**Background**

A firm rents robot cells to machine shops. It needs a pneumatic parallel two-jaw gripper for loading small metal parts. Hirers crash the units, run them on weak air and send them back dirty. The rental firm's own workshop then refits them. The maker builds automation components. It has its own machining, grinding and assembly, and uses outside foundries, moulders, sheet-metal shops, heat treaters, platers and catalogue suppliers.

**Goals**

- Both jaws move alike, 3 mm each.
- Outside grip of 710 N, both jaws summed, at 6 bar and 20 mm from the finger faces.
- Carry a 2.6 kg part in plain fingers at a friction of 0.1, and keep hold of it with the arm at rest if the air fails.
- Open and close in 0.05 s each, and repeat to 0.02 mm.
- Report both end positions with the customer's switches: 4 mm round magnetic, or M8 inductive of 1.5 mm range.
- All seals can be changed in the rental workshop.

**Constraints**

- 2,000 a year.
- At most 85 mm along the jaw travel, 40 mm wide, 65 mm high and 420 g. Units stand side by side, so narrower is better.
- Filtered air, 4 to 6.5 bar; it must work over the whole range.
- Fingers up to 80 mm long.
- Static load of 1,100 N on one jaw, along the gripper's axis.
- Dry halls with dust and fine chips.
- Robot plate: four M5 threads on 42 x 27 mm, two diagonal 8 H7 sleeve seats, and two M3 air ports 42 mm apart on the centre line. M4 screws from the jaw side must also fit these four holes. M5 side ports serve hoses.
- Fingers: two M4 threads 13 mm apart in each jaw, with 6 H7 sleeve seats, centred 21 mm from the middle when closed.

---

**710 N from a 36 mm wide body**

The grip sets the layout. At 6 bar, 710 N straight from a piston would take about 1,180 mm², a 39 mm bore, and the whole body may be only 40 wide. So I need a smaller piston and a force ratio. The jaws move only 3 mm, so I can spend piston stroke on force.

I put one cylinder on the centre line, square to the jaw travel, and let a wedge hook drive both jaws. Each side of the wedge has a T-shaped wing in a sloping slot, so it pulls the jaws shut, pushes them open and keeps them in step. A 45 degree wedge would be shorter, but with friction at 0.1 it gives only 1/tan(45 + 5.7) = 0.82 N of grip per newton. I use 7 mm of piston stroke for 3 mm of jaw travel, a ramp of 23.2 degrees. The ramps then give 1/tan(23.2 + 5.7) = 1.81. Friction in the jaw guides, with the part 20 mm out, takes that to about 1.53, an estimate to be tested.

The part must also stay held without air. A self-locking wedge would do it, but a ramp under 5.7 degrees needs 3/tan 5.7 = 30 mm of piston stroke, 23 mm more than I have now, and the height limit goes. A closing spring on the rod side gives some grip without air and also adds to the grip with it.

The bore is oval, 30 x 25, which is 616 mm². A round bore of that area is 28 mm. It would fit the 40 mm limit, but the body would grow from 36 to about 39 wide, and these units stand side by side. The price is a piston that must not turn and a seal in an oval groove. Less the 9 mm stem, air at 6 bar closes with 552 mm² x 0.6 = 331 N.

**How strong the spring may be**

Weak air limits the spring. At 4 bar the opening side gives 616 x 0.4 = 246 N, and the seals take about 19 N. The spring is 2.4 mm wire, 20 outside, with 7 active coils at 8.9 N/mm. It is 50 long free, 33.5 with the jaws closed and 26.5 open, so it pushes 146 and 208 N. That leaves 246 - 208 - 19 = 19 N at full opening. A stronger spring would hold more without air, but would stall the gripper on a poor supply.

**Jaws for long fingers and crashes**

With 355 N on an 80 mm finger, the couple about the wedge is 355 x 92.7 = 33 N m. Ball rails run more easily, but a crash can dent their tracks. I use plain slides with three ribs a side, 17.5 over the ribs, flanks at 15 degrees. Each flank bears over about 2.6 mm of depth and 31.7 mm of length, so the peak pressure is 33,000/(2.6 x 31.7²) = 13 MPa. A single rib of the same depth would see three times that.

The jaws are case-hardened 16MnCr5, ground, in greased, hard-anodised grooves. The flanks have 0.02 mm of play a side before anodising, which takes up part of it. The wheel runs out in a relief at each rib's root, and the rib ends are bevelled so that they don't dig in.

The wedge is the same steel. At full opening 270 N of piston force reaches each wing, which makes about 555 N square to the ramp on 29 mm², or 19 MPa. Its 8.96 mm stem runs in a 9 mm bore through a boss of the housing, 16.4 long including the seal groove. The boss guides the wedge, centres the spring and stops the piston. The piston's rim keeps 0.2 mm off the bore and needs no guide band. Two flats on the stem's nose clock the oval piston.

**Two housings and their air**

The cylinder must open somewhere. I split it so that the piston ring runs only in the upper spring housing, whose bore can be polished from its open mouth. A 20 degree flare there leads the ring in and closes the gland of the joint's O-ring. The upper part's step stands 0.2 mm off the recess floor, so the two joint faces beside it take the screw load. Two sleeves, both on the far side, locate it and allow only one way round.

Both housings are 7075-T6, milled from bar and hard anodised. They come to about 210 g; in steel they would be near 590 g and over the limit. At 2,000 a year milling suits them, since nearly every face is an interface anyway. The guide is broached, so its section stays the same from end to end.

Base and side ports share their chambers through 2 mm ways and 1.6 mm slanted drillings. Closing in 0.05 s moves 3.9 cm³ through 2.0 mm², a mean of 39 m/s, which is moderate. No hoses or cables run inside.

**Telling open from closed**

Two magnets in the piston face two C-grooves on the port face, and two more on its other flat let the piston fit either way round. A small stop in one groove keeps a switch's setting when it is replaced. For M8 inductive switches, each jaw carries a steel cam under a bore in the housing's shoulder. The switch stands on a ledge, 0.8 mm above the cam's nose and 2.4 above its foot. One cam reports the last 0.3 mm of closing, the other the last 0.3 mm of opening. The switch clamps and the groove stop are moulded in PA6-GF30; the clamps alone need 4,000 pairs a year.

**Putting it together and taking it apart**

The stem ring goes in first, then the jaws with their cams, slid in until flush with the housing's ends. The wedge comes from below. Its stem finds the guide, then the wings enter the slots and draw the jaws in by 6 mm. Spring and piston follow from above, pressed down in a fixture while the M5 piston screw is tightened. Then come the spring housing with four M3 screws, the cover plate, plugs and clamps.

For service the spring housing comes off safely: the wedge rises 0.5 mm, meets the roof of its room and holds the spring. The piston ring is then in reach. The stem ring needs the piston and the wedge out, and that needs the fixture again.

**Check against the brief**

The model that follows doesn't yet contain the stronger spring and larger piston that I ask for under holding without air. Both must be settled before release.

- Travel: met, 3 mm a jaw, between piston stops.
- Grip: missed by about 1 per cent nearly shut, (331 + 146 - 19) x 1.53 = 700 N. From about 0.3 mm off shut it passes 710 N, and it reaches 795 N nearly open. Longer fingers lose more to friction. The spring force asked for under holding without air should mend this too: (331 + 186 - 19) x 1.53 = 762 N. That is 7 per cent over, on an estimated 1.53, so the grip must be measured.
- Carrying 2.6 kg: met with 20 mm fingers at 6 bar, where 700 N at 0.1 holds 70 N against a weight of 25.5 N. To be tested with 80 mm fingers on weak air.
- Holding without air: missed. With 20 mm fingers it holds only from about 1.9 mm off shut, and longer fingers hold less. Nearly shut, (146 - 19) x 1.53 = 194 N holds 2.0 kg at 0.1; 2.6 kg needs a friction of 0.13 or shaped fingers. This is the price of opening at 4 bar. But a part could fall, so the spring must push at least 25.5/(0.1 x 1.53) + 19 = 186 N when shut, and more for longer fingers and in case the 1.53 proves lower. A larger piston must still open it at 4 bar, with more than (186 + 62 + 19)/0.4 = 668 mm² at the present spring rate; both have to be worked out, and will use up some of the spare width, height and mass.
- Supply of 4 to 6.5 bar: to be tested at 4 bar with the stronger spring and larger piston; the present ones leave 19 N to spare.
- Times and repeatability: to be tested.
- 1,100 N on a jaw: met. The flanks see about 4.3 MPa with the load off the jaw's middle, and 7075-T6 yields at about 500. If it pulls, four M3 screws clamp with about 2,000 N each (1.2 N m/(0.2 x 3 mm)). That puts 4,000 N on the joint face above the jaw, against 1,100 N of load and about 250 N from spring and air at 6.5 bar.
- 80 mm fingers and crashes: the 13 MPa on the flanks is far below yield too. How long they wear and how hard a crash they take isn't shown, and has to be tested.
- Size: met as drawn, 76 x 36 x 58 mm of the 85 x 40 x 65 allowed; to be checked again with the larger piston. Mass: about 370 g by estimate, against 420 g, to be weighed.
- Switches: both kinds fit; their switching is to be tested.
- Robot plate, fingers and hoses: met, with M5 threads on 42 x 27 mm, M3 ports 42 mm apart, M4 finger threads 13 mm apart and M5 side ports. The M4 counterbores in the given pattern leave only 0.9 mm of wall to the rib grooves. Even with no support beside them, the flanks would see only about 6 MPa from the 1,100 N.
- Seals: met, with a press fixture on the bench, which has still to be designed.
- Dust: to be tested. The guide is open at both ends. A cover plate, grease ports and a purge port help, but don't seal it. If chips get in, it needs the dust cover, which so far has only its threads.
- 2,000 a year: suited to these processes; not costed.

One more point for the rental firm: venting the air shuts the jaws, so hands must stay clear. For the cell and the workshop's test bench, the manual must require a guard that unlocks only when the air is vented and the jaws are fully shut, and that keeps the air off while it is open. A part still held is freed behind the locked guard: air opens the jaws and drops it on a tray, then venting shuts them empty. If the supply has failed, the guard stays locked until it is back. If a crash has jammed the jaws, the guard is opened by its key release with the air locked off and vented. The spring can still snap them shut, so a block is first set between the fingers with tongs. Then the unit is unscrewed from the robot with hands clear of the fingers, and the block stays in until the workshop has the spring out.

design.py (build123d, millimetres) builds the pieces and their assembly, and ends with product, the parts list, where each made piece names the folder of its shop programs. Its other words: bodies: what moves as one, the first standing still; joins: how the copies of a body hold; joints: a tree, each at 0 in the pose drawn; stops: copies that meet at the end of a range; loops: pins that close a linkage; springs: their two ends; order: each copy with the way it comes from, and how far; show: about six seconds of the product at work; stands: false if it is held, hung or bolted down; mounted: what a wall, door or bench holds; along: threaded on before the wire is fixed; yearly: how many are made in a year; spec: the ratings, loads, sizes and flows of such a product; aside: pushed off its place meanwhile; drives: what moves each axis; tools: tool points with their payload. Part 1 of 2:

FILE: design.py
"""Pneumatic two-jaw parallel gripper, size 64, short stroke, with closing spring.

 X is jaw travel, the port face looks to -Y, the mounting base is on top."""
from math import atan, cos, degrees, pi, radians, sin, tan

from build123d import *


# Body
LENGTH, WIDTH, BLOCK_LENGTH = 76, 36, 52
FACE_Z, SHOULDER_Z, STEP_Z, JOINT_Z, BASE_Z = 1, 25, 35, 40, 58
CORNER_X, CORNER_Y = 6, 3
BEVEL_HEIGHT, BEVEL_ANGLE = 3.2, 45
RECESS_LENGTH, STEP_LENGTH = 33, 32.8
STEP_RELIEF = 0.2  # the step stands clear of the recess's floor, so that only the joint faces beside it bear
STEP_FACE_Z = STEP_Z + STEP_RELIEF
EDGE, LEAD_IN = 0.2, 0.3
FLUTE_WIDTH, FLUTE_ANGLE, FLUTE_R = 9, 30, 4
LABEL_X, LABEL_Z, LABEL_LENGTH, LABEL_HEIGHT, LABEL_T, LABEL_GAP = -18.8, 10.5, 25, 9, 0.2, 0.15

# Threads and drills
PITCH = {2: 0.4, 2.5: 0.45, 3: 0.5, 4: 0.7, 5: 0.8}
SET_SCREW_KEY = {2: 0.9, 3: 1.5, 5: 2.5}
DRILL_POINT = 140

# Three-rib guide
JAW_WIDTH, RIB_SPAN, RIB_TIP, RIB_ANGLE = 12, 17.5, 1, 15
RIB_Z, RIB_PITCH, RIB_COUNT = 7.6, 3.3, 3
RIB_LEVELS = [RIB_Z + i * RIB_PITCH for i in range(RIB_COUNT)]
SIDE_PLAY, FLANK_PLAY = 0.1, 0.02  # a side; the flanks carry and centre the jaw, with under 0.01 left by the anodising
RELIEF_WIDTH, RELIEF_DEPTH, RIB_END_BEVEL = 0.9, 0.2, 1  # the grinding wheel runs out in a relief at each rib's root
RELIEF_LEVELS = [RIB_Z + (i - 0.5) * RIB_PITCH for i in range(RIB_COUNT + 1)]
JAW_HEIGHT = 16
CHANNEL_WIDTH, CHANNEL_Z = JAW_WIDTH + 2 * SIDE_PLAY, JAW_HEIGHT + SIDE_PLAY

# Jaws
JAW_STROKE, JAW_INNER_X, JAW_OUTER_X = 3, 0.25, 32
FINGER_FACE_X, JAW_STEP = 10, 2.1
FINGER_X, FINGER_PITCH = 21, 13  # finger face: 2 x M4 with 6 H7 sleeve seats
FINGER_SPOTS = [(FINGER_X + s * FINGER_PITCH / 2, 0) for s in (-1, 1)]
FINGER_M, FINGER_THREAD, FINGER_DRILL, FINGER_SEAT_D = 4, 9, 10.6, 6  # the outer core hole opens under the cam

# Wedge hook; its ramps are measured square to the slope, from the middle of its tip
PISTON_STROKE = 7
RAMP = degrees(atan(JAW_STROKE / PISTON_STROKE))
WEDGE_LENGTH, WEDGE_WIDTH, WEDGE_HEIGHT, NECK_WIDTH = 23.5, 9.5, 6.9, 4.5
WEDGE_Z = 9.2
CORE_RAMP, CLOSING_RAMP, OPENING_RAMP = 1.2, 4.5, 8.5
RAMP_PLAY, SLOT_PLAY, CORE_PLAY = 0.03, 0.1, 0.3
WING_LEAD_IN, SLOT_MOUTH_R = 0.4, 0.8  # on the wings and round the slots' mouths
STEM_D, STEM_PLAY, STEM_END_Z, STEM_LEAD_IN = 9, 0.04, 46.5, 0.5  # the anodised guide leaves 0.015 of the play
NOSE_D, NOSE_LENGTH, NOSE_FLATS = 8.4, 2.5, 7  # two flats clock the piston
NOSE_POCKET_D, NOSE_POCKET_R, NOSE_PLAY = 8.9, 1.25, 0.15  # the flats' play lets the rim shift 0.08 of its 0.2
NOSE_Z = STEM_END_Z - NOSE_LENGTH
STEM_M, STEM_THREAD, STEM_DRILL = 5, 8.8, 11
WEDGE_ROOM_LENGTH, WEDGE_ROOM_WIDTH, WEDGE_ROOM_R, WEDGE_ROOM_Z = 33, 10.5, 3.5, 16.6
GUIDE_D, GUIDE_Z = 14.2, 33  # this boss guides the stem, centres the spring and stops the piston

# Oval cylinder of 616 mm2; it fits between the step's ends and the sensor grooves
BORE_LENGTH, BORE_WIDTH, FLOOR_Z, ROOF_Z = 30, 25, 24.5, 54.5
CLOSING_AREA = (BORE_LENGTH - BORE_WIDTH) * BORE_WIDTH + pi / 4 * (BORE_WIDTH ** 2 - STEM_D ** 2)
RATED_BAR, MOST_BAR = 6, 6.5
MOUTH_FLARE, MOUTH_ANGLE = 0.9, 20  # leads the piston seal in, and closes the cover seal's gland
MOUTH_DEPTH = MOUTH_FLARE / tan(radians(MOUTH_ANGLE))
SPIGOT_Z, SPIGOT_PLAY, POCKET_INSET = 38, 0.1, 1.2  # the cover seal is stretched round this spigot
SPIGOT_LEAD_IN, SPIGOT_ANGLE = 0.5, 30
WELL_D, WELL_Z = 22.4, 19  # the spring stands in it
PISTON_PLAY, PISTON_T, STOP_BOSS = 0.2, 8.5, 0.5  # the stem keeps the rim off the bore
HUB_D, HUB_ROOT_D, HUB_Z = 13, 14.6, GUIDE_Z + PISTON_STROKE
CROWN_Z = ROOF_Z - STOP_BOSS
SKIRT_Z = CROWN_Z - PISTON_T
SPRING_SEAT_D, SPRING_SEAT_Z = 20.6, 52.5
PISTON_SCREW_Z, PISTON_SCREW_LENGTH, PISTON_HOLE_D, PISTON_COUNTERBORE_D = 49, 10, 5.3, 9
MAGNET_D, MAGNET_T, MAGNET_Z, MAGNET_POCKET_D, MAGNET_POCKET_DEPTH = 3, 1, 47.8, 3.1, 1.2  # two on each flat, so that the piston fits either way round

# Closing spring of 8.9 N/mm: 146 N with the jaws closed, 208 N open, at 570 and 810 MPa; its ends are ground, and it stays 4.9 from solid
SPRING_WIRE, SPRING_D, SPRING_COILS, SPRING_FREE = 2.4, 20, 7, 50
SPRING_FITTED = SPRING_SEAT_Z - WELL_Z

# Seals
PISTON_CORD, PISTON_SEAL_Z, PISTON_GROOVE_WIDTH, PISTON_GLAND = 1.5, 51.4, 1.9, 1.3
STEM_CORD, STEM_SEAL_Z, STEM_GROOVE_WIDTH, STEM_GROOVE_D = 1.5, 25, 2, 11.5
STATIC_CORD, STATIC_GLAND, COVER_GLAND = 1, 0.75, 0.8
HUB_SEAL_Z, HUB_GROOVE_WIDTH, HUB_GROOVE_D = 41.8, 1.5, 7.5
PASSAGE_SEAL_D, PASSAGE_GLAND_D = 2.5, 4.6

# Mounting: base 4 x M5 on 42 x 27 with two 8 H7 sleeve seats; M4 screws pass from the jaw side or the port face
MOUNT_X, MOUNT_Y, MOUNT_M, MOUNT_THREAD = 21, 13.5, 5, 12
MOUNT_HOLE_D = 4.3  # ISO 273 fine for M4, and within the core of M5-6H
SEAT_SPOTS = [(-MOUNT_X, -MOUNT_Y), (MOUNT_X, MOUNT_Y)]
PLAIN_SPOTS = [(MOUNT_X, -MOUNT_Y), (-MOUNT_X, MOUNT_Y)]
MOUNT_SPOTS = SEAT_SPOTS + PLAIN_SPOTS
SEAT_D, SEAT_DEPTH = 8, 2.5
COUNTERBORE_D = 7.5
MOUNT_COUNTERBORE, SIDE_COUNTERBORE, SIDE_SEAT_DEPTH = 13, 13, 2
SIDE_Z, SIDE_HOLE_D = 22, 4.5
SIDE_SPOTS = [(-MOUNT_X, SIDE_Z), (MOUNT_X, SIDE_Z)]
SLEEVE_D, SLEEVE_PLAY, SLEEVE_LENGTH = 6, 0.04, 4.8
SLEEVE_SPOTS = [(-MOUNT_X, MOUNT_Y), (MOUNT_X, MOUNT_Y)]  # both on the far side: the spring housing seats one way round only
DUST_SPOTS, DUST_M, DUST_THREAD, DUST_DRILL = [(-11.3, 16.5), (11.3, 16.5)], 2.5, 5, 6.5  # for the optional dust cover

# Spring housing screws
COVER_SCREW_X, COVER_SCREW_Y, COVER_SCREW_Z, COVER_SCREW_LENGTH = 10.5, 15, 54, 25
COVER_SCREW_SPOTS = [(i * COVER_SCREW_X, j * COVER_SCREW_Y) for i, j in ((-1, -1), (1, -1), (1, 1), (-1, 1))]
COVER_M, COVER_THREAD, COVER_DRILL, COVER_HOLE_D, HEAD_POCKET_WIDTH = 3, 7, 8.5, 3.4, 6.4

# C-grooves for 4 mm magnetic switches
GROOVE_XS, GROOVE_Y, GROOVE_D, GROOVE_BORE_Z = (-2.6, 2.6), -16.4, 4.2, 14
GROOVE_MOUTH, GROOVE_MOUTH_DEPTH, GROOVE_END_R, GROOVE_END_Z = 3.4, 3, 1.5, 12.6
STOP_D, STOP_NECK, STOP_FACE, STOP_LENGTH, STOP_Z = 4.1, 3.3, 1.5, 5, 37  # a switch in the left groove is pushed against this stop
STOP_M, STOP_SCREW_LENGTH, STOP_SCREW_TOP = 2, 3, 1.05

# Air: M5 side ports A (left, opens) and B (right, closes), M3 base ports, M3 purge and gauge ports, M5 grease ports
PORT_X, PORT_Z, PORT_M, PORT_THREAD, PORT_DRILL = 15.5, 30, 5, 5.3, 6.6
PORT_SPOTS = [(-PORT_X, PORT_Z), (PORT_X, PORT_Z)]
PASSAGE_X, SMALL_PORT_M, SMALL_PORT_THREAD, SMALL_PORT_DRILL = 21, 3, 4, 5.5
BASE_PORT_MOUTH = 0.5
PASSAGE_SPOTS = [(-PASSAGE_X, 0), (PASSAGE_X, 0)]
PASSAGE_D, PORT_WAY_X, PORT_WAY_Z = 2, 16.3, 29.4  # straight on from each side port
CROSSING_Y = -3.5  # here a base passage meets that way, within four diameters of the port's floor and in reach of a deburring tool
PORT_WAY_SPOTS, PORT_WAY_DEPTH = [(-PORT_WAY_X, PORT_WAY_Z), (PORT_WAY_X, PORT_WAY_Z)], WIDTH / 2 + CROSSING_Y + 1
CROSS_D = 1.6
CROSS_DRILLINGS = [  # mouth and end: each base passage to its side port's way, and B to the rod side
    *[((s * PASSAGE_X, 0, JOINT_Z - STATIC_GLAND), (s * PORT_WAY_X, CROSSING_Y, PORT_WAY_Z)) for s in (-1, 1)],
    ((PORT_X + 1.1, -WIDTH / 2, PORT_Z), (11.5, -3.5, PORT_Z)),
]
FEED_X, FEED_D, FEED_HEIGHT = -11, 20, 1.5  # undercut from passage A to the room above the piston
GAUGE_X, GAUGE_Y, GAUGE_END_Z = 13.5, 10.5, 50
GAUGE_SPOTS = [(-GAUGE_X, GAUGE_Y), (GAUGE_X, GAUGE_Y)]
GAUGE_DRILLING = ((PASSAGE_X, 0, JOINT_Z), (GAUGE_X, GAUGE_Y, GAUGE_END_Z + 2))  # from passage B, clear of the bore
PURGE_X, PURGE_Z = 13.5, 22
GREASE_Z = 8.2
PLUG_LENGTH, SMALL_PLUG_LENGTH = 4, 3

# Clamps for M8 inductive switches, and their cams
SENSOR_X, SENSOR_BORE_D, SENSOR_GRIP_D = 29, 8.2, 8
SENSOR_SPOTS = [(-SENSOR_X, 0), (SENSOR_X, 0)]
SENSOR_STOP_Z, SENSOR_WINDOW_D = 16.7, 6.5  # a switch of 1.5 range stands on this ledge, 0.8 above the cam's nose and 2.4 above its foot
CLAMP_SQUEEZE = 0.3  # the cap's seat is so much shallower than a half round, and bears on any M8 x 1-6g barrel before its ends land on the base
CLAMP_WIDTH, CLAMP_HEIGHT, CLAMP_Z, CLAMP_BASE_T, CLAMP_CAP_T, CLAMP_EDGE_R = 22, 11, 31.2, 4, 5, 0.4
CLAMP_GAP, CLAMP_NOSE_WIDTH, CLAMP_NOSE, DRAFT = 0.4, 5, 0.85, 0.6
CLAMP_POCKET_WIDTH, CLAMP_POCKET_HEIGHT, CLAMP_POCKET_R = 26, 11.5, 3
CLAMP_POCKET_X = SENSOR_X - CLAMP_BASE_T
CLAMP_SCREW_YS, CLAMP_M, CLAMP_SCREW_LENGTH, CLAMP_THREAD, CLAMP_DRILL = (-8, 8), 2.5, 14, 6.1, 6.9
CLAMP_HOLE_D, CLAMP_SINK_D, CLAMP_HEAD_D = 2.9, 6.3, 5.6
CAM_LENGTH, CAM_WIDTH, CAM_HEIGHT, CAM_FOOT, CAM_NOSE = 8, 8.4, 5.5, 3.9, 3.3
CAM_SLOT_X, CAM_SLOT_Z, CAM_SLOT_WIDTH, CAM_SLOT_R = 20, 10.4, 8.5, 1.5
# From the jaw's open end one screw draws the cam in and one backs it off; tightened against each other they lock it
CAM_M, CAM_SCREW_Y, CAM_SCREW_Z, CAM_HOLE_D, CAM_THREAD, CAM_DRILL = 2, 2, 2, 2.2, 7, 7.7
CAM_SCREW_LENGTH, CAM_LOCK_LENGTH = 16, 10
# The right nose covers its switch within CAM_WINDOW of closed, the left within CAM_WINDOW of open.
# Either cam can be set 2.5 toward the other end of the stroke, for a gripped part, and 1.5 the other way.
CAM_WINDOW = 0.3
CAM_XS = [SENSOR_X - CAM_WINDOW + CAM_NOSE - CAM_LENGTH / 2, SENSOR_X - JAW_STROKE + CAM_WINDOW - CAM_NOSE + CAM_LENGTH / 2]

# Cover plate over the wedge; it lies in a pocket, short of the finger faces
PLATE_LENGTH, PLATE_WIDTH, PLATE_R, PLATE_Z = 18, 27, 2, 0.3
PLATE_T, PLATE_PLAY = 1.5, 0.25
PLATE_SEAT_Z = PLATE_Z + PLATE_T
PLATE_SPOTS = [(i * 5, j * 10.2) for i, j in ((-1, -1), (1, -1), (1, 1), (-1, 1))]
PLATE_M, PLATE_SCREW_LENGTH, PLATE_THREAD, PLATE_DRILL = 2, 5, 4.2, 4.9
PLATE_HOLE_D, PLATE_SINK_D, PLATE_HEAD_D = 2.6, 4.6, 4.48  # for ISO 10642 heads

UP, DOWN = (0, 0, 1), (0, 0, -1)
STANDING = (Align.CENTER, Align.CENTER, Align.MIN)
HANGING = (Align.CENTER, Align.CENTER, Align.MAX)


def level(z, spots, out=1):
    """Places (x, y) on a level face that looks up (1) or down (-1)."""
    return [Plane((x, y, z), z_dir=(0, 0, out)).location for x, y in spots]


def flank(spots, out=-1, y=WIDTH / 2):
    """Places (x, z) on the port face (-1) or the far face (1)."""
    return [Plane((x, out * y, z), z_dir=(0, out, 0)).location for x, z in spots]


def ends(x, spots):
    """Places (y, z) on both end faces."""
    return [Plane((s * x, y, z), z_dir=(s, 0, 0)).location for s in (-1, 1) for y, z in spots]


def turned(profile):
    """A solid of revolution about Z from (radius, z) corners."""
    return Solid.revolve(Face(Wire.make_polygon([(r, 0, z) for r, z in profile])), 360, Axis.Z)


def point_length(d):
    return d / 2 / tan(radians(DRILL_POINT / 2))


def holes(places, d, depth, mouth=0.0, pointed=False):
    """Holes with a chamfered mouth and a flat or drilled bottom."""
    rim = [(d / 2 + mouth, 0), (d / 2, -mouth)] if mouth else [(d / 2, 0)]
    with Locations(*places):
        add(turned([(0, 0), *rim, (d / 2, -depth), (0, -depth - pointed * point_length(d))]), mode=Mode.SUBTRACT)


def tapped(places, m, thread, drill, mouth=LEAD_IN, pointed=True):
    holes(places, m - PITCH[m], drill, pointed=pointed)
    holes(places, m, thread, mouth)


def drillings(lines):
    """Slanted holes; each starts a diameter before its mouth, so that no lip stands in the drill's way."""
    for mouth, end in lines:
        way = Vector(mouth) - Vector(end)
        holes([Plane(mouth, z_dir=way).offset(CROSS_D).location], CROSS_D, way.length + CROSS_D, pointed=True)


def oval(z, grow=0.0):
    """The cylinder's section at height z, grown on all sides."""
    with BuildSketch(Plane.XY.offset(z)) as section:
        SlotOverall(BORE_LENGTH + 2 * grow, BORE_WIDTH + 2 * grow)
    return section.sketch


def guide_outline(side_play, flank_play):
    """Corners (y, z) of the ribbed section: the channel's with side play, the jaw's with flank play."""
    root, tip = JAW_WIDTH / 2 + side_play, RIB_SPAN / 2 + side_play

    def half(y):
        return RIB_TIP / 2 - flank_play + (RIB_SPAN / 2 - y) * tan(radians(RIB_ANGLE))

    side = [(root, 0)]
    for z in RIB_LEVELS:
        side += [(root, z - half(root)), (tip, z - half(tip)), (tip, z + half(tip)), (root, z + half(root))]
    side.append((root, JAW_HEIGHT + side_play))
    return side + [(-y, z) for y, z in reversed(side)]


def guide_plan():
    """Corners (x, y) of the guide block."""
    x, y = LENGTH / 2, WIDTH / 2
    end = [(x - CORNER_X, -y), (x, CORNER_Y - y), (x, y - CORNER_Y), (x - CORNER_X, y)]
    return end + [(-a, -b) for a, b in end]


def ramp_x(ramp, height):
    """Where a ramp lies at a height above the wedge's tip."""
    return ramp / cos(radians(RAMP)) + height * tan(radians(RAMP))


def ramp_band(inner, outer, low, high, tip_z=0.0):
    """The sloping strip between two ramps, in the XZ plane."""
    with BuildSketch(Plane.XZ) as band:
        Polygon(*[(ramp_x(ramp, z - tip_z), z) for ramp, z in ((inner, low), (outer, low), (outer, high), (inner, high))], align=None)
    return band.sketch


def flutes(z):
    """The rounded vees in both end faces that clear the inductive switches."""
    x, y = BLOCK_LENGTH / 2, FLUTE_WIDTH / 2
    depth = y * tan(radians(FLUTE_ANGLE))
    with BuildSketch(Plane.XY.offset(z)) as vees:
        Polygon((x - depth, 0), (x + depth, -2 * y), (x + depth, 2 * y), align=None)
        fillet(vees.vertices().sort_by(Axis.X)[0], FLUTE_R)
        mirror(about=Plane.YZ)
    return vees.sketch


def sensor_grooves():
    """Both C-grooves with their broken edges; they run through housing and spring housing."""
    with BuildPart() as grooves:
        for width, depth, taper in ((GROOVE_MOUTH, GROOVE_MOUTH_DEPTH, 0), (GROOVE_MOUTH + 2 * EDGE, 1.5 * EDGE, 45)):
            with BuildSketch(Plane.XZ.offset(WIDTH / 2)):
                with Locations(*[(x, (GROOVE_END_Z + BASE_Z + 1) / 2) for x in GROOVE_XS]):
                    SlotCenterToCenter(BASE_Z + 1 - GROOVE_END_Z, width, rotation=90)
            extrude(amount=-depth, taper=taper)
        fillet(grooves.edges().group_by(Axis.Y)[-1], GROOVE_END_R)
        with Locations(*[(x, GROOVE_Y) for x in GROOVE_XS]):
            add(turned([(0, BASE_Z), (GROOVE_D / 2, BASE_Z), (GROOVE_D / 2, GROOVE_BORE_Z), (0, GROOVE_BORE_Z - point_length(GROOVE_D))]))
    return grooves.part


def on_flanks(edges):
    return edges.filter_by(lambda e: abs(abs(e.center().Y) - WIDTH / 2) < 1e-6)


def make_housing():
    with BuildPart() as housing:
        # Guide block and cylinder block, with the recess for the spring housing's step
        with BuildSketch(Plane.XY.offset(FACE_Z)):
            Polygon(*guide_plan(), align=None)
        extrude(amount=SHOULDER_Z - FACE_Z)
        with Locations((0, 0, SHOULDER_Z)):
            Box(BLOCK_LENGTH, WIDTH, JOINT_Z - SHOULDER_Z, align=STANDING)
        with Locations((0, 0, STEP_Z)):
            Box(RECESS_LENGTH, WIDTH, JOINT_Z - STEP_Z, align=STANDING, mode=Mode.SUBTRACT)
        seam = housing.edges().filter_by_position(Axis.Z, STEP_Z, JOINT_Z)
        shoulders = housing.edges().filter_by_position(Axis.Z, SHOULDER_Z, SHOULDER_Z).filter_by(lambda e: abs(e.center().X) > BLOCK_LENGTH / 2 + EDGE)
        uprights = housing.edges().filter_by(Axis.Z).filter_by_position(Axis.Z, SHOULDER_Z, STEP_Z)
        chamfer(on_flanks(seam) + seam.group_by(Axis.X)[0] + seam.group_by(Axis.X)[-1] + shoulders + uprights, EDGE)
        with BuildSketch(Plane.YZ):
            run = BEVEL_HEIGHT / tan(radians(BEVEL_ANGLE))
            Polygon((WIDTH / 2 - run, FACE_Z), (WIDTH / 2, FACE_Z), (WIDTH / 2, FACE_Z + BEVEL_HEIGHT), align=None)
            mirror(about=Plane.YZ)
        extrude(amount=LENGTH / 2, both=True, mode=Mode.SUBTRACT)
        extrude(flutes(SHOULDER_Z), amount=JOINT_Z - SHOULDER_Z, dir=UP, mode=Mode.SUBTRACT)

        # Ribbed channel with its lead-ins, and the room that the wedge draws back into
        with BuildSketch(Plane.YZ):
            Polygon(*guide_outline(SIDE_PLAY, 0), align=None)
        extrude(amount=LENGTH / 2, both=True, mode=Mode.SUBTRACT)
        end_edges = housing.edges().group_by(Axis.X)
        chamfer((end_edges[0] + end_edges[-1]).filter_by(lambda e: abs(e.center().Y) < RIB_SPAN / 2 + EDGE and e.center().Z < CHANNEL_Z + EDGE), LEAD_IN)
        with BuildSketch(Plane.XY.offset(CHANNEL_Z)):
            RectangleRounded(WEDGE_ROOM_LENGTH, WEDGE_ROOM_WIDTH, WEDGE_ROOM_R)
        extrude(amount=WEDGE_ROOM_Z - CHANNEL_Z, mode=Mode.SUBTRACT)

        # Spigot for the cover seal, rod-side room with the spring's well, stem guide with its seal groove
        extrude(oval(STEP_Z, -SPIGOT_PLAY), amount=SPIGOT_Z - SPIGOT_LEAD_IN - STEP_Z)
        extrude(oval(SPIGOT_Z - SPIGOT_LEAD_IN, -SPIGOT_PLAY), amount=SPIGOT_LEAD_IN, taper=SPIGOT_ANGLE)
        extrude(oval(FLOOR_Z, -POCKET_INSET), amount=SPIGOT_Z - FLOOR_Z, mode=Mode.SUBTRACT)
        holes(level(FLOOR_Z, [(0, 0)]), WELL_D, FLOOR_Z - WELL_Z)
        with Locations((0, 0, WELL_Z)):
            Cylinder(GUIDE_D / 2, GUIDE_Z - WELL_Z, align=STANDING)
        chamfer(housing.edges().filter_by(GeomType.CIRCLE).filter_by_position(Axis.Z, GUIDE_Z, GUIDE_Z), LEAD_IN)
        holes(level(GUIDE_Z, [(0, 0)]) + level(WEDGE_ROOM_Z, [(0, 0)], -1), STEM_D, GUIDE_Z - WEDGE_ROOM_Z, LEAD_IN)
        with Locations((0, 0, STEM_SEAL_Z)):
            Cylinder(STEM_GROOVE_D / 2, STEM_GROOVE_WIDTH, mode=Mode.SUBTRACT)

        # Mounting holes from the jaw side and from the port face
        holes(level(JOINT_Z, MOUNT_SPOTS), MOUNT_HOLE_D, JOINT_Z, LEAD_IN)
        holes(level(FACE_Z, MOUNT_SPOTS, -1), COUNTERBORE_D, MOUNT_COUNTERBORE)
        holes(level(JOINT_Z, SLEEVE_SPOTS), SLEEVE_D, SEAT_DEPTH, LEAD_IN)
        holes(flank(SIDE_SPOTS), SIDE_HOLE_D, WIDTH)
        holes(flank(SIDE_SPOTS), COUNTERBORE_D, SIDE_COUNTERBORE, EDGE)
        holes(flank(SIDE_SPOTS, 1), SEAT_D, SIDE_SEAT_DEPTH, EDGE)

        # Pocket of the cover plate
        with BuildSketch(Plane.XY.offset(FACE_Z)):
            RectangleRounded(PLATE_LENGTH + 2 * PLATE_PLAY, PLATE_WIDTH + 2 * PLATE_PLAY, PLATE_R + PLATE_PLAY)
        extrude(amount=PLATE_SEAT_Z - FACE_Z, mode=Mode.SUBTRACT)

        # Threads for spring housing, cover plate and dust cover
        tapped(level(STEP_Z, COVER_SCREW_SPOTS), COVER_M, COVER_THREAD, COVER_DRILL)
        tapped(level(PLATE_SEAT_Z, PLATE_SPOTS, -1), PLATE_M, PLATE_THREAD, PLATE_DRILL, EDGE)
        tapped(ends(LENGTH / 2, DUST_SPOTS), DUST_M, DUST_THREAD, DUST_DRILL, EDGE)

        # Working air
        tapped(flank(PORT_SPOTS), PORT_M, PORT_THREAD, PORT_DRILL, pointed=False)
        holes(flank(PORT_WAY_SPOTS), PASSAGE_D, PORT_WAY_DEPTH, pointed=True)
        holes(level(JOINT_Z, PASSAGE_SPOTS), PASSAGE_GLAND_D, STATIC_GLAND)
        drillings(CROSS_DRILLINGS)

        # Purge air to the wedge room, grease to the guide
        tapped(flank([(PURGE_X, PURGE_Z)]), SMALL_PORT_M, SMALL_PORT_THREAD, WIDTH / 2 + PASSAGE_D)
        holes(level(WEDGE_ROOM_Z, [(PURGE_X, 0)], -1), PASSAGE_D, PURGE_Z - WEDGE_ROOM_Z, pointed=True)
        tapped(flank([(0, GREASE_Z)]) + flank([(0, GREASE_Z)], 1), PORT_M, PORT_THREAD, PORT_DRILL, EDGE)
        holes(flank([(0, GREASE_Z)]), PASSAGE_D, WIDTH)

        # Switch bores with their depth stops, clamp pockets, C-grooves
        holes(level(SHOULDER_Z, SENSOR_SPOTS), SENSOR_BORE_D, SHOULDER_Z - SENSOR_STOP_Z)
        holes(level(SHOULDER_Z, SENSOR_SPOTS), SENSOR_WINDOW_D, SHOULDER_Z - CHANNEL_Z)
        with BuildSketch(*[Plane((s * CLAMP_POCKET_X, 0, CLAMP_Z), x_dir=(0, 1, 0), z_dir=(s, 0, 0)) for s in (-1, 1)]):
            RectangleRounded(CLAMP_POCKET_WIDTH, CLAMP_POCKET_HEIGHT, CLAMP_POCKET_R)
        extrude(amount=BLOCK_LENGTH / 2 - CLAMP_POCKET_X, mode=Mode.SUBTRACT)
        tapped(ends(CLAMP_POCKET_X, [(y, CLAMP_Z) for y in CLAMP_SCREW_YS]), CLAMP_M, CLAMP_THREAD, CLAMP_DRILL)
        add(sensor_grooves(), mode=Mode.SUBTRACT)

        # Recess of the type plate
        with BuildSketch(Plane.XZ.offset(WIDTH / 2)):
            with Locations((LABEL_X, LABEL_Z)):
                SlotOverall(LABEL_LENGTH, LABEL_HEIGHT)
        extrude(amount=-LABEL_T, mode=Mode.SUBTRACT)
    return housing.part


def make_spring_housing():
    with BuildPart() as cover:
        with Locations((0, 0, JOINT_Z)):
            Box(BLOCK_LENGTH, WIDTH, BASE_Z - JOINT_Z, align=STANDING)
            Box(STEP_LENGTH, WIDTH, JOINT_Z - STEP_FACE_Z, align=HANGING)
        across = cover.edges().filter_by(Axis.Y).group_by(Axis.X)
        outline = on_flanks(cover.edges()).filter_by(lambda e: abs(e.center().X) < BLOCK_LENGTH / 2 - EDGE)
        chamfer(outline + across[0] + across[-1], EDGE)
        extrude(flutes(JOINT_Z), amount=BASE_Z - JOINT_Z, dir=UP, mode=Mode.SUBTRACT)
        add(sensor_grooves(), mode=Mode.SUBTRACT)

        # The bore that the piston seal runs in, polished to Ra 0.4, with its flared mouth
        extrude(oval(STEP_Z), amount=ROOF_Z - STEP_Z, mode=Mode.SUBTRACT)
        extrude(oval(STEP_Z, MOUTH_FLARE), amount=MOUTH_DEPTH + EDGE, taper=MOUTH_ANGLE, mode=Mode.SUBTRACT)

        # Screw holes, with head pockets that open to the broad faces
        for width, depth, taper in ((HEAD_POCKET_WIDTH, BASE_Z - COVER_SCREW_Z, 0), (HEAD_POCKET_WIDTH + 2 * EDGE, 1.5 * EDGE, 45)):
            with BuildSketch(Plane.XY.offset(BASE_Z)):
                with GridLocations(2 * COVER_SCREW_X, WIDTH + 2, 2, 2):
                    SlotCenterToCenter(WIDTH + 2 - 2 * COVER_SCREW_Y, width, rotation=90)
            extrude(amount=-depth, taper=taper, mode=Mode.SUBTRACT)
        holes(level(COVER_SCREW_Z, COVER_SCREW_SPOTS), COVER_HOLE_D, COVER_SCREW_Z - STEP_Z)

        # Mounting threads and sleeve seats
        holes(level(BASE_Z, MOUNT_SPOTS), MOUNT_HOLE_D, BASE_Z - JOINT_Z)
        holes(level(BASE_Z, MOUNT_SPOTS), MOUNT_M, MOUNT_THREAD, LEAD_IN)
        holes(level(BASE_Z, SEAT_SPOTS), SEAT_D, SEAT_DEPTH, EDGE / 2)
        holes(level(JOINT_Z, SLEEVE_SPOTS, -1), SLEEVE_D, SEAT_DEPTH, LEAD_IN)

        # Base ports with their passages, and a gauge port for each side of the piston
        tapped(level(BASE_Z, PASSAGE_SPOTS), SMALL_PORT_M, SMALL_PORT_THREAD, SMALL_PORT_DRILL, BASE_PORT_MOUTH)
        holes(level(BASE_Z, PASSAGE_SPOTS), PASSAGE_D, BASE_Z - JOINT_Z)
        tapped(level(BASE_Z, GAUGE_SPOTS[:1]), SMALL_PORT_M, SMALL_PORT_THREAD, SMALL_PORT_DRILL, EDGE / 2)
        tapped(level(BASE_Z, GAUGE_SPOTS[1:]), SMALL_PORT_M, SMALL_PORT_THREAD, BASE_Z - GAUGE_END_Z, EDGE / 2)
        holes(level(ROOF_Z, [(FEED_X, 0)]), FEED_D, FEED_HEIGHT)
        drillings([GAUGE_DRILLING])
    return cover.part


def rib_plan():
    """Corners (x, y) of a jaw over its ribs, whose ends are bevelled; clockwise."""
    x0, x1, y, b = JAW_INNER_X, JAW_OUTER_X, RIB_SPAN / 2, RIB_END_BEVEL
    side = [(x0, y - b), (x0 + b, y), (x1 - b, y), (x1, y - b)]
    return side + [(x, -v) for x, v in reversed(side)]


def slot_mouths():
    """Where wing and neck enter the jaw's step: from x, to x, width."""
    closing, opening = (ramp_x(ramp, JAW_STEP - WEDGE_Z) for ramp in (CLOSING_RAMP, OPENING_RAMP))
    return [(closing, opening, WEDGE_WIDTH + 2 * SLOT_PLAY), (-SLOT_MOUTH_R, (closing + opening) / 2, NECK_WIDTH + 2 * SLOT_PLAY)]


def make_jaw():
    """After grinding, tumbling rounds the ribs' end edges to about R0.15"""
    with BuildPart() as jaw:
        with BuildSketch(Plane.YZ.offset(JAW_INNER_X)):
            Polygon(*guide_outline(0, FLANK_PLAY), align=None)
        extrude(amount=JAW_OUTER_X - JAW_INNER_X)
        with BuildSketch():
            Polygon(*rib_plan()[::-1], align=None)
        extrude(amount=JAW_HEIGHT, mode=Mode.INTERSECT)
        with Locations(*[(JAW_OUTER_X / 2, s * JAW_WIDTH / 2, z) for s in (-1, 1) for z in RELIEF_LEVELS]):
            Box(LENGTH, 2 * RELIEF_DEPTH, RELIEF_WIDTH, mode=Mode.SUBTRACT)
        Box(2 * FINGER_FACE_X, JAW_WIDTH, JAW_STEP, align=STANDING, mode=Mode.SUBTRACT)

        # Sloping T-slot: room for the wedge's core, its neck and its wing; lead-ins where they enter
        for inner, outer, width in ((-OPENING_RAMP, CORE_RAMP + CORE_PLAY, WEDGE_WIDTH), (0, CLOSING_RAMP, NECK_WIDTH), (CLOSING_RAMP, OPENING_RAMP, WEDGE_WIDTH)):
            extrude(ramp_band(inner, outer, 0, JAW_HEIGHT, WEDGE_Z), amount=width / 2 + SLOT_PLAY, both=True, mode=Mode.SUBTRACT)
        for x0, x1, width in slot_mouths():
            with BuildSketch(Plane.XY.offset(JAW_STEP)):
                with Locations(((x0 + x1) / 2, 0)):
                    RectangleRounded(x1 - x0 + 2 * WING_LEAD_IN, width + 2 * WING_LEAD_IN, SLOT_MOUTH_R)
            extrude(amount=0.95 * SLOT_MOUTH_R, taper=45, mode=Mode.SUBTRACT)

        # Finger threads and sleeve seats
        tapped(level(0, FINGER_SPOTS, -1), FINGER_M, FINGER_THREAD, FINGER_DRILL, pointed=False)
        holes(level(0, FINGER_SPOTS, -1), FINGER_SEAT_D, SEAT_DEPTH, LEAD_IN)

        # Slot for the switching cam, open to the jaw's end, and the thread of the cam's screw
        with BuildSketch(Plane.XY.offset(CAM_SLOT_Z)):
            with Locations((JAW_OUTER_X, 0)):
                RectangleRounded(2 * (JAW_OUTER_X - CAM_SLOT_X), CAM_SLOT_WIDTH, CAM_SLOT_R)
        extrude(amount=JAW_HEIGHT - CAM_SLOT_Z, mode=Mode.SUBTRACT)
        tapped([cam_screw_place(CAM_SLOT_X, -1)], CAM_M, CAM_THREAD, CAM_DRILL, 0)
    return jaw.part


def cam_screw_place(x, side):
    """On the axis of the right jaw's cam screw (-1) or lock screw (1), looking out of the jaw."""
    return Plane((x, side * CAM_SCREW_Y, CAM_SLOT_Z + CAM_SCREW_Z), z_dir=(1, 0, 0)).location


def wing_lead_in():
    """Two points (x, z): where the lead-in leaves a wing's closing ramp, and where it meets the wedge's back."""
    ramp, low = CLOSING_RAMP + RAMP_PLAY, WEDGE_HEIGHT - 2 * WING_LEAD_IN
    return [(ramp_x(ramp, low), low), (ramp_x(ramp, WEDGE_HEIGHT) + WING_LEAD_IN, WEDGE_HEIGHT)]


def make_wedge():
    with BuildPart() as wedge:
        # The head's ends cut off the wings' corners, as lead-ins for the opening ramps
        outer = OPENING_RAMP - RAMP_PLAY
        with BuildSketch(Plane.XZ):
            tip, back = ramp_x(outer, 0), ramp_x(outer, WEDGE_HEIGHT)
            Polygon((-tip, 0), (tip, 0), (back, WEDGE_HEIGHT), (-back, WEDGE_HEIGHT), align=None)
            Rectangle(WEDGE_LENGTH, 2 * WEDGE_HEIGHT, mode=Mode.INTERSECT)
        extrude(amount=WEDGE_WIDTH / 2, both=True)

        # Four sloping grooves leave two T-shaped wings
        with BuildSketch(Plane.XZ, mode=Mode.PRIVATE) as groove:
            Polygon((ramp_x(CORE_RAMP, 0), 0), (ramp_x(CLOSING_RAMP + RAMP_PLAY, 0), 0), *wing_lead_in(), (ramp_x(CORE_RAMP, WEDGE_HEIGHT), WEDGE_HEIGHT), align=None)
        for turn in (0, 180):
            for s in (-1, 1):
                extrude(Pos(0, s * NECK_WIDTH / 2) * Rot(0, 0, turn) * groove.sketch, amount=WEDGE_WIDTH, dir=(0, s, 0), mode=Mode.SUBTRACT)

        # Stem, with a cone that opens its seal, and a nose with two flats
        stem, nose, nose_z, end_z = (STEM_D - STEM_PLAY) / 2, NOSE_D / 2, NOSE_Z - WEDGE_Z, STEM_END_Z - WEDGE_Z
        add(turned([(0, WEDGE_HEIGHT), (stem, WEDGE_HEIGHT), (stem, nose_z - STEM_LEAD_IN), (nose, nose_z),
                    (nose, end_z - LEAD_IN), (nose - LEAD_IN, end_z), (0, end_z)]))
        with BuildSketch(Plane.YZ):
            y = NOSE_FLATS / 2
            Polygon((y, nose_z - EDGE), (STEM_D, nose_z - EDGE), (STEM_D, end_z), (y - LEAD_IN, end_z), (y, end_z - LEAD_IN), align=None)
            mirror(about=Plane.YZ)
        extrude(amount=STEM_D, both=True, mode=Mode.SUBTRACT)
        with BuildSketch(Plane.XY.offset(HUB_SEAL_Z - WEDGE_Z)):
            Circle(STEM_D / 2)
            Circle(HUB_GROOVE_D / 2, mode=Mode.SUBTRACT)
        extrude(amount=HUB_GROOVE_WIDTH / 2, both=True, mode=Mode.SUBTRACT)
        rims = wedge.edges().filter_by(GeomType.CIRCLE).group_by(SortBy.RADIUS)[-1]
        chamfer(rims.filter_by(lambda e: abs(e.arc_center.Z + WEDGE_Z - HUB_SEAL_Z) < HUB_GROOVE_WIDTH), EDGE)  # they pass through the stem seal
        tapped(level(end_z, [(0, 0)]), STEM_M, STEM_THREAD, STEM_DRILL, EDGE)
    return wedge.part


def magnet_places(depth=0.0):
    return [place for s in (-1, 1) for place in flank([(x, MAGNET_Z) for x in GROOVE_XS], s, BORE_WIDTH / 2 - PISTON_PLAY - depth)]


def make_piston():
    with BuildPart() as piston:
        extrude(oval(SKIRT_Z, -PISTON_PLAY), amount=PISTON_T)
        chamfer(piston.edges().group_by(Axis.Z)[0] + piston.edges().group_by(Axis.Z)[-1], LEAD_IN)
        groove_z = PISTON_SEAL_Z - PISTON_GROOVE_WIDTH / 2
        extrude(oval(groove_z) - oval(groove_z, -PISTON_GLAND), amount=PISTON_GROOVE_WIDTH, mode=Mode.SUBTRACT)

        # Spring seat, and the hub whose two ends stop the stroke
        holes(level(SKIRT_Z, [(0, 0)], -1), SPRING_SEAT_D, SPRING_SEAT_Z - SKIRT_Z)
        with Locations((0, 0, SKIRT_Z)):
            Cylinder(HUB_ROOT_D / 2, ROOF_Z - SKIRT_Z, align=STANDING)
        with Locations((0, 0, HUB_Z)):
            Cylinder(HUB_D / 2, SKIRT_Z - HUB_Z, align=STANDING)
        chamfer(piston.edges().sort_by(Axis.Z)[0], EDGE)

        # Pilot for the stem, and the pocket that takes the flats of its nose
        holes(level(HUB_Z, [(0, 0)], -1), STEM_D, NOSE_Z - HUB_Z, LEAD_IN)
        with BuildSketch(Plane.XY.offset(NOSE_Z)) as pocket:
            Circle(NOSE_POCKET_D / 2)
            Rectangle(2 * STEM_D, NOSE_FLATS + NOSE_PLAY, mode=Mode.INTERSECT)
            fillet(pocket.vertices().filter_by(lambda v: abs(v.Y) > 1), NOSE_POCKET_R)
        extrude(amount=NOSE_LENGTH, mode=Mode.SUBTRACT)

        # Screw hole and magnet pockets
        holes(level(ROOF_Z, [(0, 0)]), PISTON_HOLE_D, ROOF_Z - HUB_Z)
        holes(level(ROOF_Z, [(0, 0)]), PISTON_COUNTERBORE_D, ROOF_Z - PISTON_SCREW_Z, LEAD_IN)
        holes(magnet_places(), MAGNET_POCKET_D, MAGNET_POCKET_DEPTH)
    return piston.part


def make_spring():
    with BuildPart() as spring:
        with BuildSketch():
            Circle(SPRING_D / 2)
            Circle(SPRING_D / 2 - SPRING_WIRE, mode=Mode.SUBTRACT)
        extrude(amount=SPRING_FITTED)
    return spring.part


def make_cover_plate():
    with BuildPart() as plate:
        with BuildSketch():
            RectangleRounded(PLATE_LENGTH, PLATE_WIDTH, PLATE_R)
        extrude(amount=PLATE_T)
        holes(level(0, PLATE_SPOTS, -1), PLATE_HOLE_D, PLATE_T, (PLATE_SINK_D - PLATE_HOLE_D) / 2)
    return plate.part


def make_clamp_base():
    """Its back lies on z = 0; the switch runs along Y."""
    with BuildPart() as base:
        with BuildSketch(Plane.XY.offset(CLAMP_BASE_T)):
            Rectangle(CLAMP_WIDTH, CLAMP_HEIGHT)
        extrude(amount=-CLAMP_BASE_T - CLAMP_NOSE - 1, taper=DRAFT)

        # The back's nose reaches into the flute and keeps a wall behind the switch
        with BuildSketch(Plane.XZ):
            with BuildLine():
                x = CLAMP_NOSE_WIDTH / 2
                ThreePointArc((-x, 0), (0, -CLAMP_NOSE), (x, 0))
                Polyline((x, 0), (CLAMP_WIDTH, 0), (0, -CLAMP_WIDTH), (-CLAMP_WIDTH, 0), (-x, 0))
            make_face()
            with Locations((0, CLAMP_BASE_T)):
                Circle(SENSOR_GRIP_D / 2)
        extrude(amount=CLAMP_HEIGHT, both=True, mode=Mode.SUBTRACT)
        holes(level(CLAMP_BASE_T, [(x, 0) for x in CLAMP_SCREW_YS]), CLAMP_HOLE_D, CLAMP_BASE_T)
    return base.part


def make_clamp_cap():
    """The switch runs along Y through the origin."""
    with BuildPart() as cap:
        with BuildSketch():
            Rectangle(CLAMP_WIDTH, CLAMP_HEIGHT)
        extrude(amount=CLAMP_CAP_T, taper=DRAFT)
        fillet(cap.edges().group_by(Axis.Z)[-1], CLAMP_EDGE_R)

        # The shallow seat bears on the switch before the joint shuts
        with BuildSketch(Plane.XZ):
            with Locations((0, -CLAMP_SQUEEZE)):
                Circle(SENSOR_GRIP_D / 2)
            Polygon(*[(x, 0) for x in CLAMP_SCREW_YS], (0, 2 * CLAMP_GAP), align=None)
        extrude(amount=CLAMP_HEIGHT, both=True, mode=Mode.SUBTRACT)
        holes(level(CLAMP_CAP_T, [(x, 0) for x in CLAMP_SCREW_YS]), CLAMP_HOLE_D, CLAMP_CAP_T, (CLAMP_SINK_D - CLAMP_HOLE_D) / 2)
    return cap.part


def make_switch_cam():
    """For the right jaw: its nose lies outboard, and reports closed."""
    with BuildPart() as cam:
        Box(CAM_LENGTH, CAM_WIDTH, CAM_FOOT, align=STANDING)
        with Locations(((CAM_LENGTH - CAM_NOSE) / 2, 0)):
            Box(CAM_NOSE, CAM_WIDTH, CAM_HEIGHT, align=STANDING)
        for side, d in ((-1, CAM_HOLE_D), (1, CAM_M)):
            holes([Plane((CAM_LENGTH / 2, side * CAM_SCREW_Y, CAM_SCREW_Z), z_dir=(1, 0, 0)).location], d, CAM_LENGTH)
    return cam.part


def make_left_switch_cam():
    """Its nose lies inboard, and reports open."""
    with BuildPart() as cam:
        add(make_switch_cam())
        mirror(about=Plane.YZ, mode=Mode.REPLACE)
    return cam.part


def make_groove_stop(hole_d=STOP_M):
    """The groove runs along Y; the set screw bears on its bottom and jacks the stop against its lips."""
    with BuildPart() as stop:
        with BuildSketch(Plane.XZ):
            Circle(STOP_D / 2)
            with Locations((0, STOP_FACE)):
                Rectangle(STOP_D, STOP_D, align=(Align.CENTER, Align.MIN), mode=Mode.SUBTRACT)
            Rectangle(STOP_NECK, STOP_FACE, align=(Align.CENTER, Align.MIN))
        extrude(amount=STOP_LENGTH / 2, both=True)
        holes(level(STOP_FACE, [(0, 0)]), hole_d, STOP_D)
    return stop.part


def make_sleeve():
    with BuildPart() as sleeve:
        Cylinder((SLEEVE_D - SLEEVE_PLAY) / 2, SLEEVE_LENGTH)
        chamfer(sleeve.edges().filter_by(GeomType.CIRCLE), LEAD_IN)
        Hole(MOUNT_HOLE_D / 2)
    return sleeve.part


def make_type_plate():
    with BuildPart() as plate:
        with BuildSketch():
            SlotOverall(LABEL_LENGTH - 2 * LABEL_GAP, LABEL_HEIGHT - 2 * LABEL_GAP)
        extrude(amount=LABEL_T)
    return plate.part


def hex_socket(z, key):
    with BuildSketch(Plane.XY.offset(z)) as socket:
        RegularPolygon(key / 2, 6, major_radius=False)
    return socket.sketch


def make_cap_screw(m, length, head_d, key):
    with BuildPart() as screw:
        Cylinder(head_d / 2, m, align=STANDING)
        Cylinder(m / 2, length, align=HANGING)
        rims = screw.edges().filter_by(GeomType.CIRCLE).sort_by(Axis.Z)
        chamfer([rims[0], rims[-1]], m / 10)
        extrude(hex_socket(m, key), amount=-0.55 * m, mode=Mode.SUBTRACT)
    return screw.part


def make_countersunk_screw(m, length, head_d, key):
    with BuildPart() as screw:
        Cone(m / 2, head_d / 2, (head_d - m) / 2, align=HANGING)
        Cylinder(m / 2, length, align=HANGING)
        chamfer(screw.edges().sort_by(Axis.Z)[0], m / 10)
        extrude(hex_socket(0, key), amount=-0.4 * m, mode=Mode.SUBTRACT)
    return screw.part


def make_set_screw(m, length):
    with BuildPart() as screw:
        Cylinder(m / 2, length, align=HANGING)
        chamfer(screw.edges().sort_by(Axis.Z)[0], 0.12 * m)
        extrude(hex_socket(0, SET_SCREW_KEY[m]), amount=-0.4 * min(length, m), mode=Mode.SUBTRACT)
    return screw.part


def make_o_ring(bore, cord):
    with BuildPart() as ring:
        Torus((bore + cord) / 2, cord / 2)
    return ring.part


def make_oval_ring(grow, cord, lobed=False):
    """An O-ring or four-lobed ring as it lies in an oval gland; its middle line is the bore's outline, grown."""
    straight, radius = BORE_LENGTH - BORE_WIDTH, BORE_WIDTH / 2 + grow
    with BuildPart() as ring:
        for s in (-1, 1):
            with BuildSketch(Plane((s * straight / 2, -s * radius, 0), z_dir=(-s, 0, 0)), mode=Mode.PRIVATE) as section:
                if lobed:
                    Rectangle(0.7 * cord, 0.7 * cord)
                    with GridLocations(0.6 * cord, 0.6 * cord, 2, 2):
                        Circle(0.2 * cord)
                else:
                    Circle(cord / 2)
            extrude(section.sketch, amount=straight)
            revolve(section.sketch, Axis((s * straight / 2, 0, 0), UP), 180)
    return ring.part


def make_magnet():
    with BuildPart() as magnet:
        Cylinder(MAGNET_D / 2, MAGNET_T, align=STANDING)
        chamfer(magnet.edges().filter_by(GeomType.CIRCLE), 0.15)
    return magnet.part

if __name__ == "__main__":
    jaw, sleeve, magnet = make_jaw(), make_sleeve(), make_magnet()
    clamp_base, clamp_cap = make_clamp_base(), make_clamp_cap()
    cover_screw = make_cap_screw(COVER_M, COVER_SCREW_LENGTH, 5.5, 2.5)
    clamp_screw = make_countersunk_screw(CLAMP_M, CLAMP_SCREW_LENGTH, CLAMP_HEAD_D, 1.5)
    plate_screw = make_countersunk_screw(PLATE_M, PLATE_SCREW_LENGTH, PLATE_HEAD_D, 1.3)
    plug, small_plug = make_set_screw(PORT_M, PLUG_LENGTH), make_set_screw(SMALL_PORT_M, SMALL_PLUG_LENGTH)
    cam_screw, lock_screw = make_cap_screw(CAM_M, CAM_SCREW_LENGTH, 3.8, 1.5), make_set_screw(CAM_M, CAM_LOCK_LENGTH)
    passage_seal = make_o_ring(PASSAGE_SEAL_D, STATIC_CORD)
    sides = [Rot(0, 0, 0), Rot(0, 0, 180)]
    clamps = [side * Plane((SENSOR_X, 0, CLAMP_Z), x_dir=(0, 1, 0), z_dir=(1, 0, 0)).location for side in sides]
    clamp_head = CLAMP_CAP_T - (CLAMP_SINK_D - CLAMP_HEAD_D) / 2
    stop_place = Pos(GROOVE_XS[0], GROOVE_Y, STOP_Z) * Rot(90, 0, 0)

    assembly = Compound(children=[
        Pos(0, 0, 0) * make_housing(),  # Housing-1
        Pos(0, 0, 0) * make_spring_housing(),  # Spring housing-1
        *[side * jaw for side in sides],  # Jaw
        Pos(0, 0, WEDGE_Z) * make_wedge(),  # Wedge hook-1
        Pos(0, 0, 0) * make_piston(),  # Piston-1
        Pos(0, 0, WELL_Z) * make_spring(),  # Closing spring-1
        Pos(0, 0, PISTON_SCREW_Z) * make_cap_screw(STEM_M, PISTON_SCREW_LENGTH, 8.5, 4),  # Piston screw-1
        *[place * magnet for place in magnet_places(MAGNET_POCKET_DEPTH)],  # Magnet
        Pos(0, 0, PISTON_SEAL_Z) * make_oval_ring(-PISTON_GLAND / 2, PISTON_CORD, lobed=True),  # Piston seal-1
        Pos(0, 0, STEM_SEAL_Z) * make_o_ring(STEM_D, STEM_CORD),  # Stem seal-1
        Pos(0, 0, HUB_SEAL_Z) * make_o_ring(HUB_GROOVE_D, STATIC_CORD),  # Hub seal-1
        Pos(0, 0, STEP_Z + STATIC_CORD / 2) * make_oval_ring(COVER_GLAND / 2 - SPIGOT_PLAY, STATIC_CORD),  # Cover seal-1
        *[place * passage_seal for place in level(JOINT_Z - STATIC_GLAND / 2, PASSAGE_SPOTS)],  # Passage seal
        *[place * sleeve for place in level(JOINT_Z, SLEEVE_SPOTS)],  # Centring sleeve
        *[place * cover_screw for place in level(COVER_SCREW_Z, COVER_SCREW_SPOTS)],  # Housing screw
        Pos(0, 0, PLATE_Z) * make_cover_plate(),  # Cover plate-1
        *[place * plate_screw for place in level(PLATE_Z + (PLATE_SINK_D - PLATE_HEAD_D) / 2, PLATE_SPOTS, -1)],  # Plate screw
        sides[0] * Pos(CAM_XS[0], 0, CAM_SLOT_Z) * make_switch_cam(),  # Switch cam-1
        sides[1] * Pos(CAM_XS[1], 0, CAM_SLOT_Z) * make_left_switch_cam(),  # Left switch cam-1
        *[side * cam_screw_place(x + CAM_LENGTH / 2, -1) * cam_screw for side, x in zip(sides, CAM_XS)],  # Cam screw
        *[side * cam_screw_place(CAM_SLOT_X + CAM_LOCK_LENGTH, 1) * lock_screw for side in sides],  # Cam lock screw
        stop_place * make_groove_stop(),  # Groove stop-1
        stop_place * Pos(0, 0, STOP_SCREW_TOP) * make_set_screw(STOP_M, STOP_SCREW_LENGTH),  # Stop screw-1
        *[place * Pos(0, 0, -CLAMP_BASE_T) * clamp_base for place in clamps],  # Sensor clamp base
        *[place * clamp_cap for place in clamps],  # Sensor clamp cap
        *[place * Pos(y, 0, clamp_head) * clamp_screw for place in clamps for y in CLAMP_SCREW_YS],  # Clamp screw
        *[place * plug for place in flank(PORT_SPOTS)],  # Port plug
        *[place * plug for s in (-1, 1) for place in flank([(0, GREASE_Z)], s)],  # Grease plug
        flank([(PURGE_X, PURGE_Z)])[0] * small_plug,  # Purge plug-1
        *[place * small_plug for place in level(BASE_Z - EDGE, GAUGE_SPOTS)],  # Gauge plug
        Pos(LABEL_X, LABEL_T - WIDTH / 2, LABEL_Z) * Rot(90, 0, 0) * make_type_plate(),  # Type plate-1
    ])


def copies(name, count):
    return [f"{name}-{i + 1}" for i in range(count)]


ANODISED = "#bfaf78 anodised aluminium"
JAWS = (("right jaw", 1), ("left jaw", -1))
JAW_SETS = {
    "right jaw": ["Jaw-1", "Switch cam-1", "Cam screw-1", "Cam lock screw-1"],
    "left jaw": ["Jaw-2", "Left switch cam-1", "Cam screw-2", "Cam lock screw-2"],
}
AIR_FORCE, PEAK_FORCE = (round(CLOSING_AREA * bar / 10) for bar in (RATED_BAR, MOST_BAR))
WING_X, WING_Z = ramp_x((CLOSING_RAMP + OPENING_RAMP) / 2, WEDGE_HEIGHT / 2), WEDGE_Z + WEDGE_HEIGHT / 2

product = {
    "name": "Pneumatic two-jaw parallel gripper, size 64, with closing spring",
    "yearly": 2000,  # of this one size and version
    "pieces": {
        "Housing": {"folder": "housing", "material": "aluminium 7075-T6", "finish": ANODISED},
        "Spring housing": {"folder": "spring_housing", "material": "aluminium 7075-T6", "finish": ANODISED},
        "Jaw": {"folder": "jaw", "material": "case-hardening steel 16MnCr5", "finish": "steel"},
        "Wedge hook": {"folder": "wedge", "material": "case-hardening steel 16MnCr5", "finish": "steel"},
        "Piston": {"folder": "piston", "material": "aluminium 7075-T6", "finish": "anodised aluminium"},
        "Closing spring": {"folder": "spring", "material": "spring steel", "finish": "blackened steel"},  # EN 10270-1 DH wire, worked to 0.42 of its strength
        "Cover plate": {"folder": "cover_plate", "material": "stainless steel 304", "finish": "stainless steel"},
        "Switch cam": {"folder": "switch_cam", "material": "free-cutting steel 11SMnPb30", "finish": "blackened steel"},
        "Left switch cam": {"folder": "left_switch_cam", "material": "free-cutting steel 11SMnPb30", "finish": "blackened steel"},
        "Groove stop": {"folder": "groove_stop", "material": "PA6-GF30", "finish": "black plastic"},
        "Centring sleeve": {"folder": "sleeve", "material": "stainless steel 303", "finish": "stainless steel"},
        "Sensor clamp base": {"folder": "clamp_base", "material": "PA6-GF30", "finish": "black plastic"},
        "Sensor clamp cap": {"folder": "clamp_cap", "material": "PA6-GF30", "finish": "black plastic"},
        "Type plate": {"folder": "type_plate", "material": "PET", "finish": "#2a35e0 plastic"},
        # The screws that the user doesn't set go in with medium thread locker, the plugs with thread sealant
        "Piston screw": {"bought": "ISO4762 M5x10"},  # class 12.9, 5 N m
        "Housing screw": {"bought": "ISO4762 M3x25", "finish": "zinc steel"},  # class 8.8, 1.2 N m
        "Clamp screw": {"bought": "ISO10642 M2.5x14", "finish": "stainless steel"},  # 0.15 N m
        "Plate screw": {"bought": "ISO10642 M2x5", "finish": "stainless steel"},
        "Cam screw": {"bought": "ISO4762 M2x16", "finish": "stainless steel"},
        "Cam lock screw": {"bought": "ISO4026 M2x10", "finish": "stainless steel"},  # 0.1 N m
        "Stop screw": {"bought": "ISO4026 M2x3", "finish": "stainless steel"},  # 0.05 N m
        "Port plug": {"bought": "ISO4026 M5x4", "finish": "zinc steel"},
        "Grease plug": {"bought": "ISO4026 M5x4", "finish": "zinc steel"},
        "Purge plug": {"bought": "ISO4026 M3x3", "finish": "zinc steel"},
        "Gauge plug": {"bought": "ISO4026 M3x3", "finish": "zinc steel"},
        "Magnet": {"bought": "MAGNET 3x1"},
        "Piston seal": {"bought": "quad ring seal 25 x 1.5 NBR 70", "material": "rubber NBR", "finish": "black rubber", "grams": 0.2},  # stretched 2% in its groove
        "Cover seal": {"bought": "O-ring 27 x 1 NBR 70", "material": "rubber NBR", "finish": "black rubber", "grams": 0.09},  # stretched 4% on the spigot
        "Stem seal": {"bought": "ORING 9x1.5", "material": "rubber NBR"},
        "Hub seal": {"bought": "ORING 7.5x1", "material": "rubber NBR"},
        "Passage seal": {"bought": "ORING 2.5x1", "material": "rubber NBR"},
    },
    "bodies": {
        "housing": ["Housing-1", "Spring housing-1"],
        "piston": ["Piston-1", "Wedge hook-1", "Piston screw-1", "Piston seal-1", "Hub seal-1", *copies("Magnet", 4)],
        **JAW_SETS,
    },
    "joins": [*[[magnet, "Piston-1", "glue"] for magnet in copies("Magnet", 4)], ["Type plate-1", "Housing-1", "glue"]],
    "joints": [
        {"name": "stroke", "type": "slide", "on": "housing", "moves": "piston", "at": [0, 0, STEM_SEAL_Z], "axis": DOWN, "range": [0, PISTON_STROKE]},
        *[{"name": name, "type": "slide", "on": "housing", "moves": name, "at": [s * FINGER_X, 0, RIB_LEVELS[1]],
           "axis": [s, 0, 0], "range": [0, JAW_STROKE]} for name, s in JAWS],
    ],
    # Each wing of the wedge runs in its jaw's sloping slot and drives it both ways
    "loops": [{"type": "slot", "between": [name, "piston"], "at": [s * WING_X, 0, WING_Z], "axis": [0, 1, 0],
               "along": [s * sin(radians(RAMP)), 0, cos(radians(RAMP))]} for name, s in JAWS],
    "stops": [
        {"joint": "stroke", "at": 0, "between": ["Piston-1", "Spring housing-1"]},
        {"joint": "stroke", "at": PISTON_STROKE, "between": ["Piston-1", "Housing-1"]},
    ],
    "springs": [{"copy": "Closing spring-1", "from": ["housing", [0, 0, WELL_Z]], "to": ["piston", [0, 0, SPRING_SEAT_Z]]}],
    # Supply: air at 6 bar (4 to 6.5) from a 5/2 valve outside, through the base ports; there are no electrics inside.
    # The seals take 19 N. At a friction of 0.1 in ramps and guides, the 7:3 wedge gives 1.53 N of grip on 20 mm fingers for each N left.
    # Closing: 331 N of air and 146 to 208 N of spring grip with 700 N (shut) to 795 N (open) in sum, the spring alone with 195 to 290 N.
    # Opening: 246 N of air at 4 bar against 208 N of spring. Venting shuts the jaws: keep hands clear of the fingers.
    # The drive's figures are those of the air when closing; opening has 370 N at half the speed
    "drives": [{"joint": "stroke", "by": ["Spring housing-1", "Piston-1"], "rated": AIR_FORCE, "peak": PEAK_FORCE, "speed": 350}],
    "tools": [{"on": "Jaw-1", "at": [FINGER_X, 0, 0], "payload_kg": 2.6}],
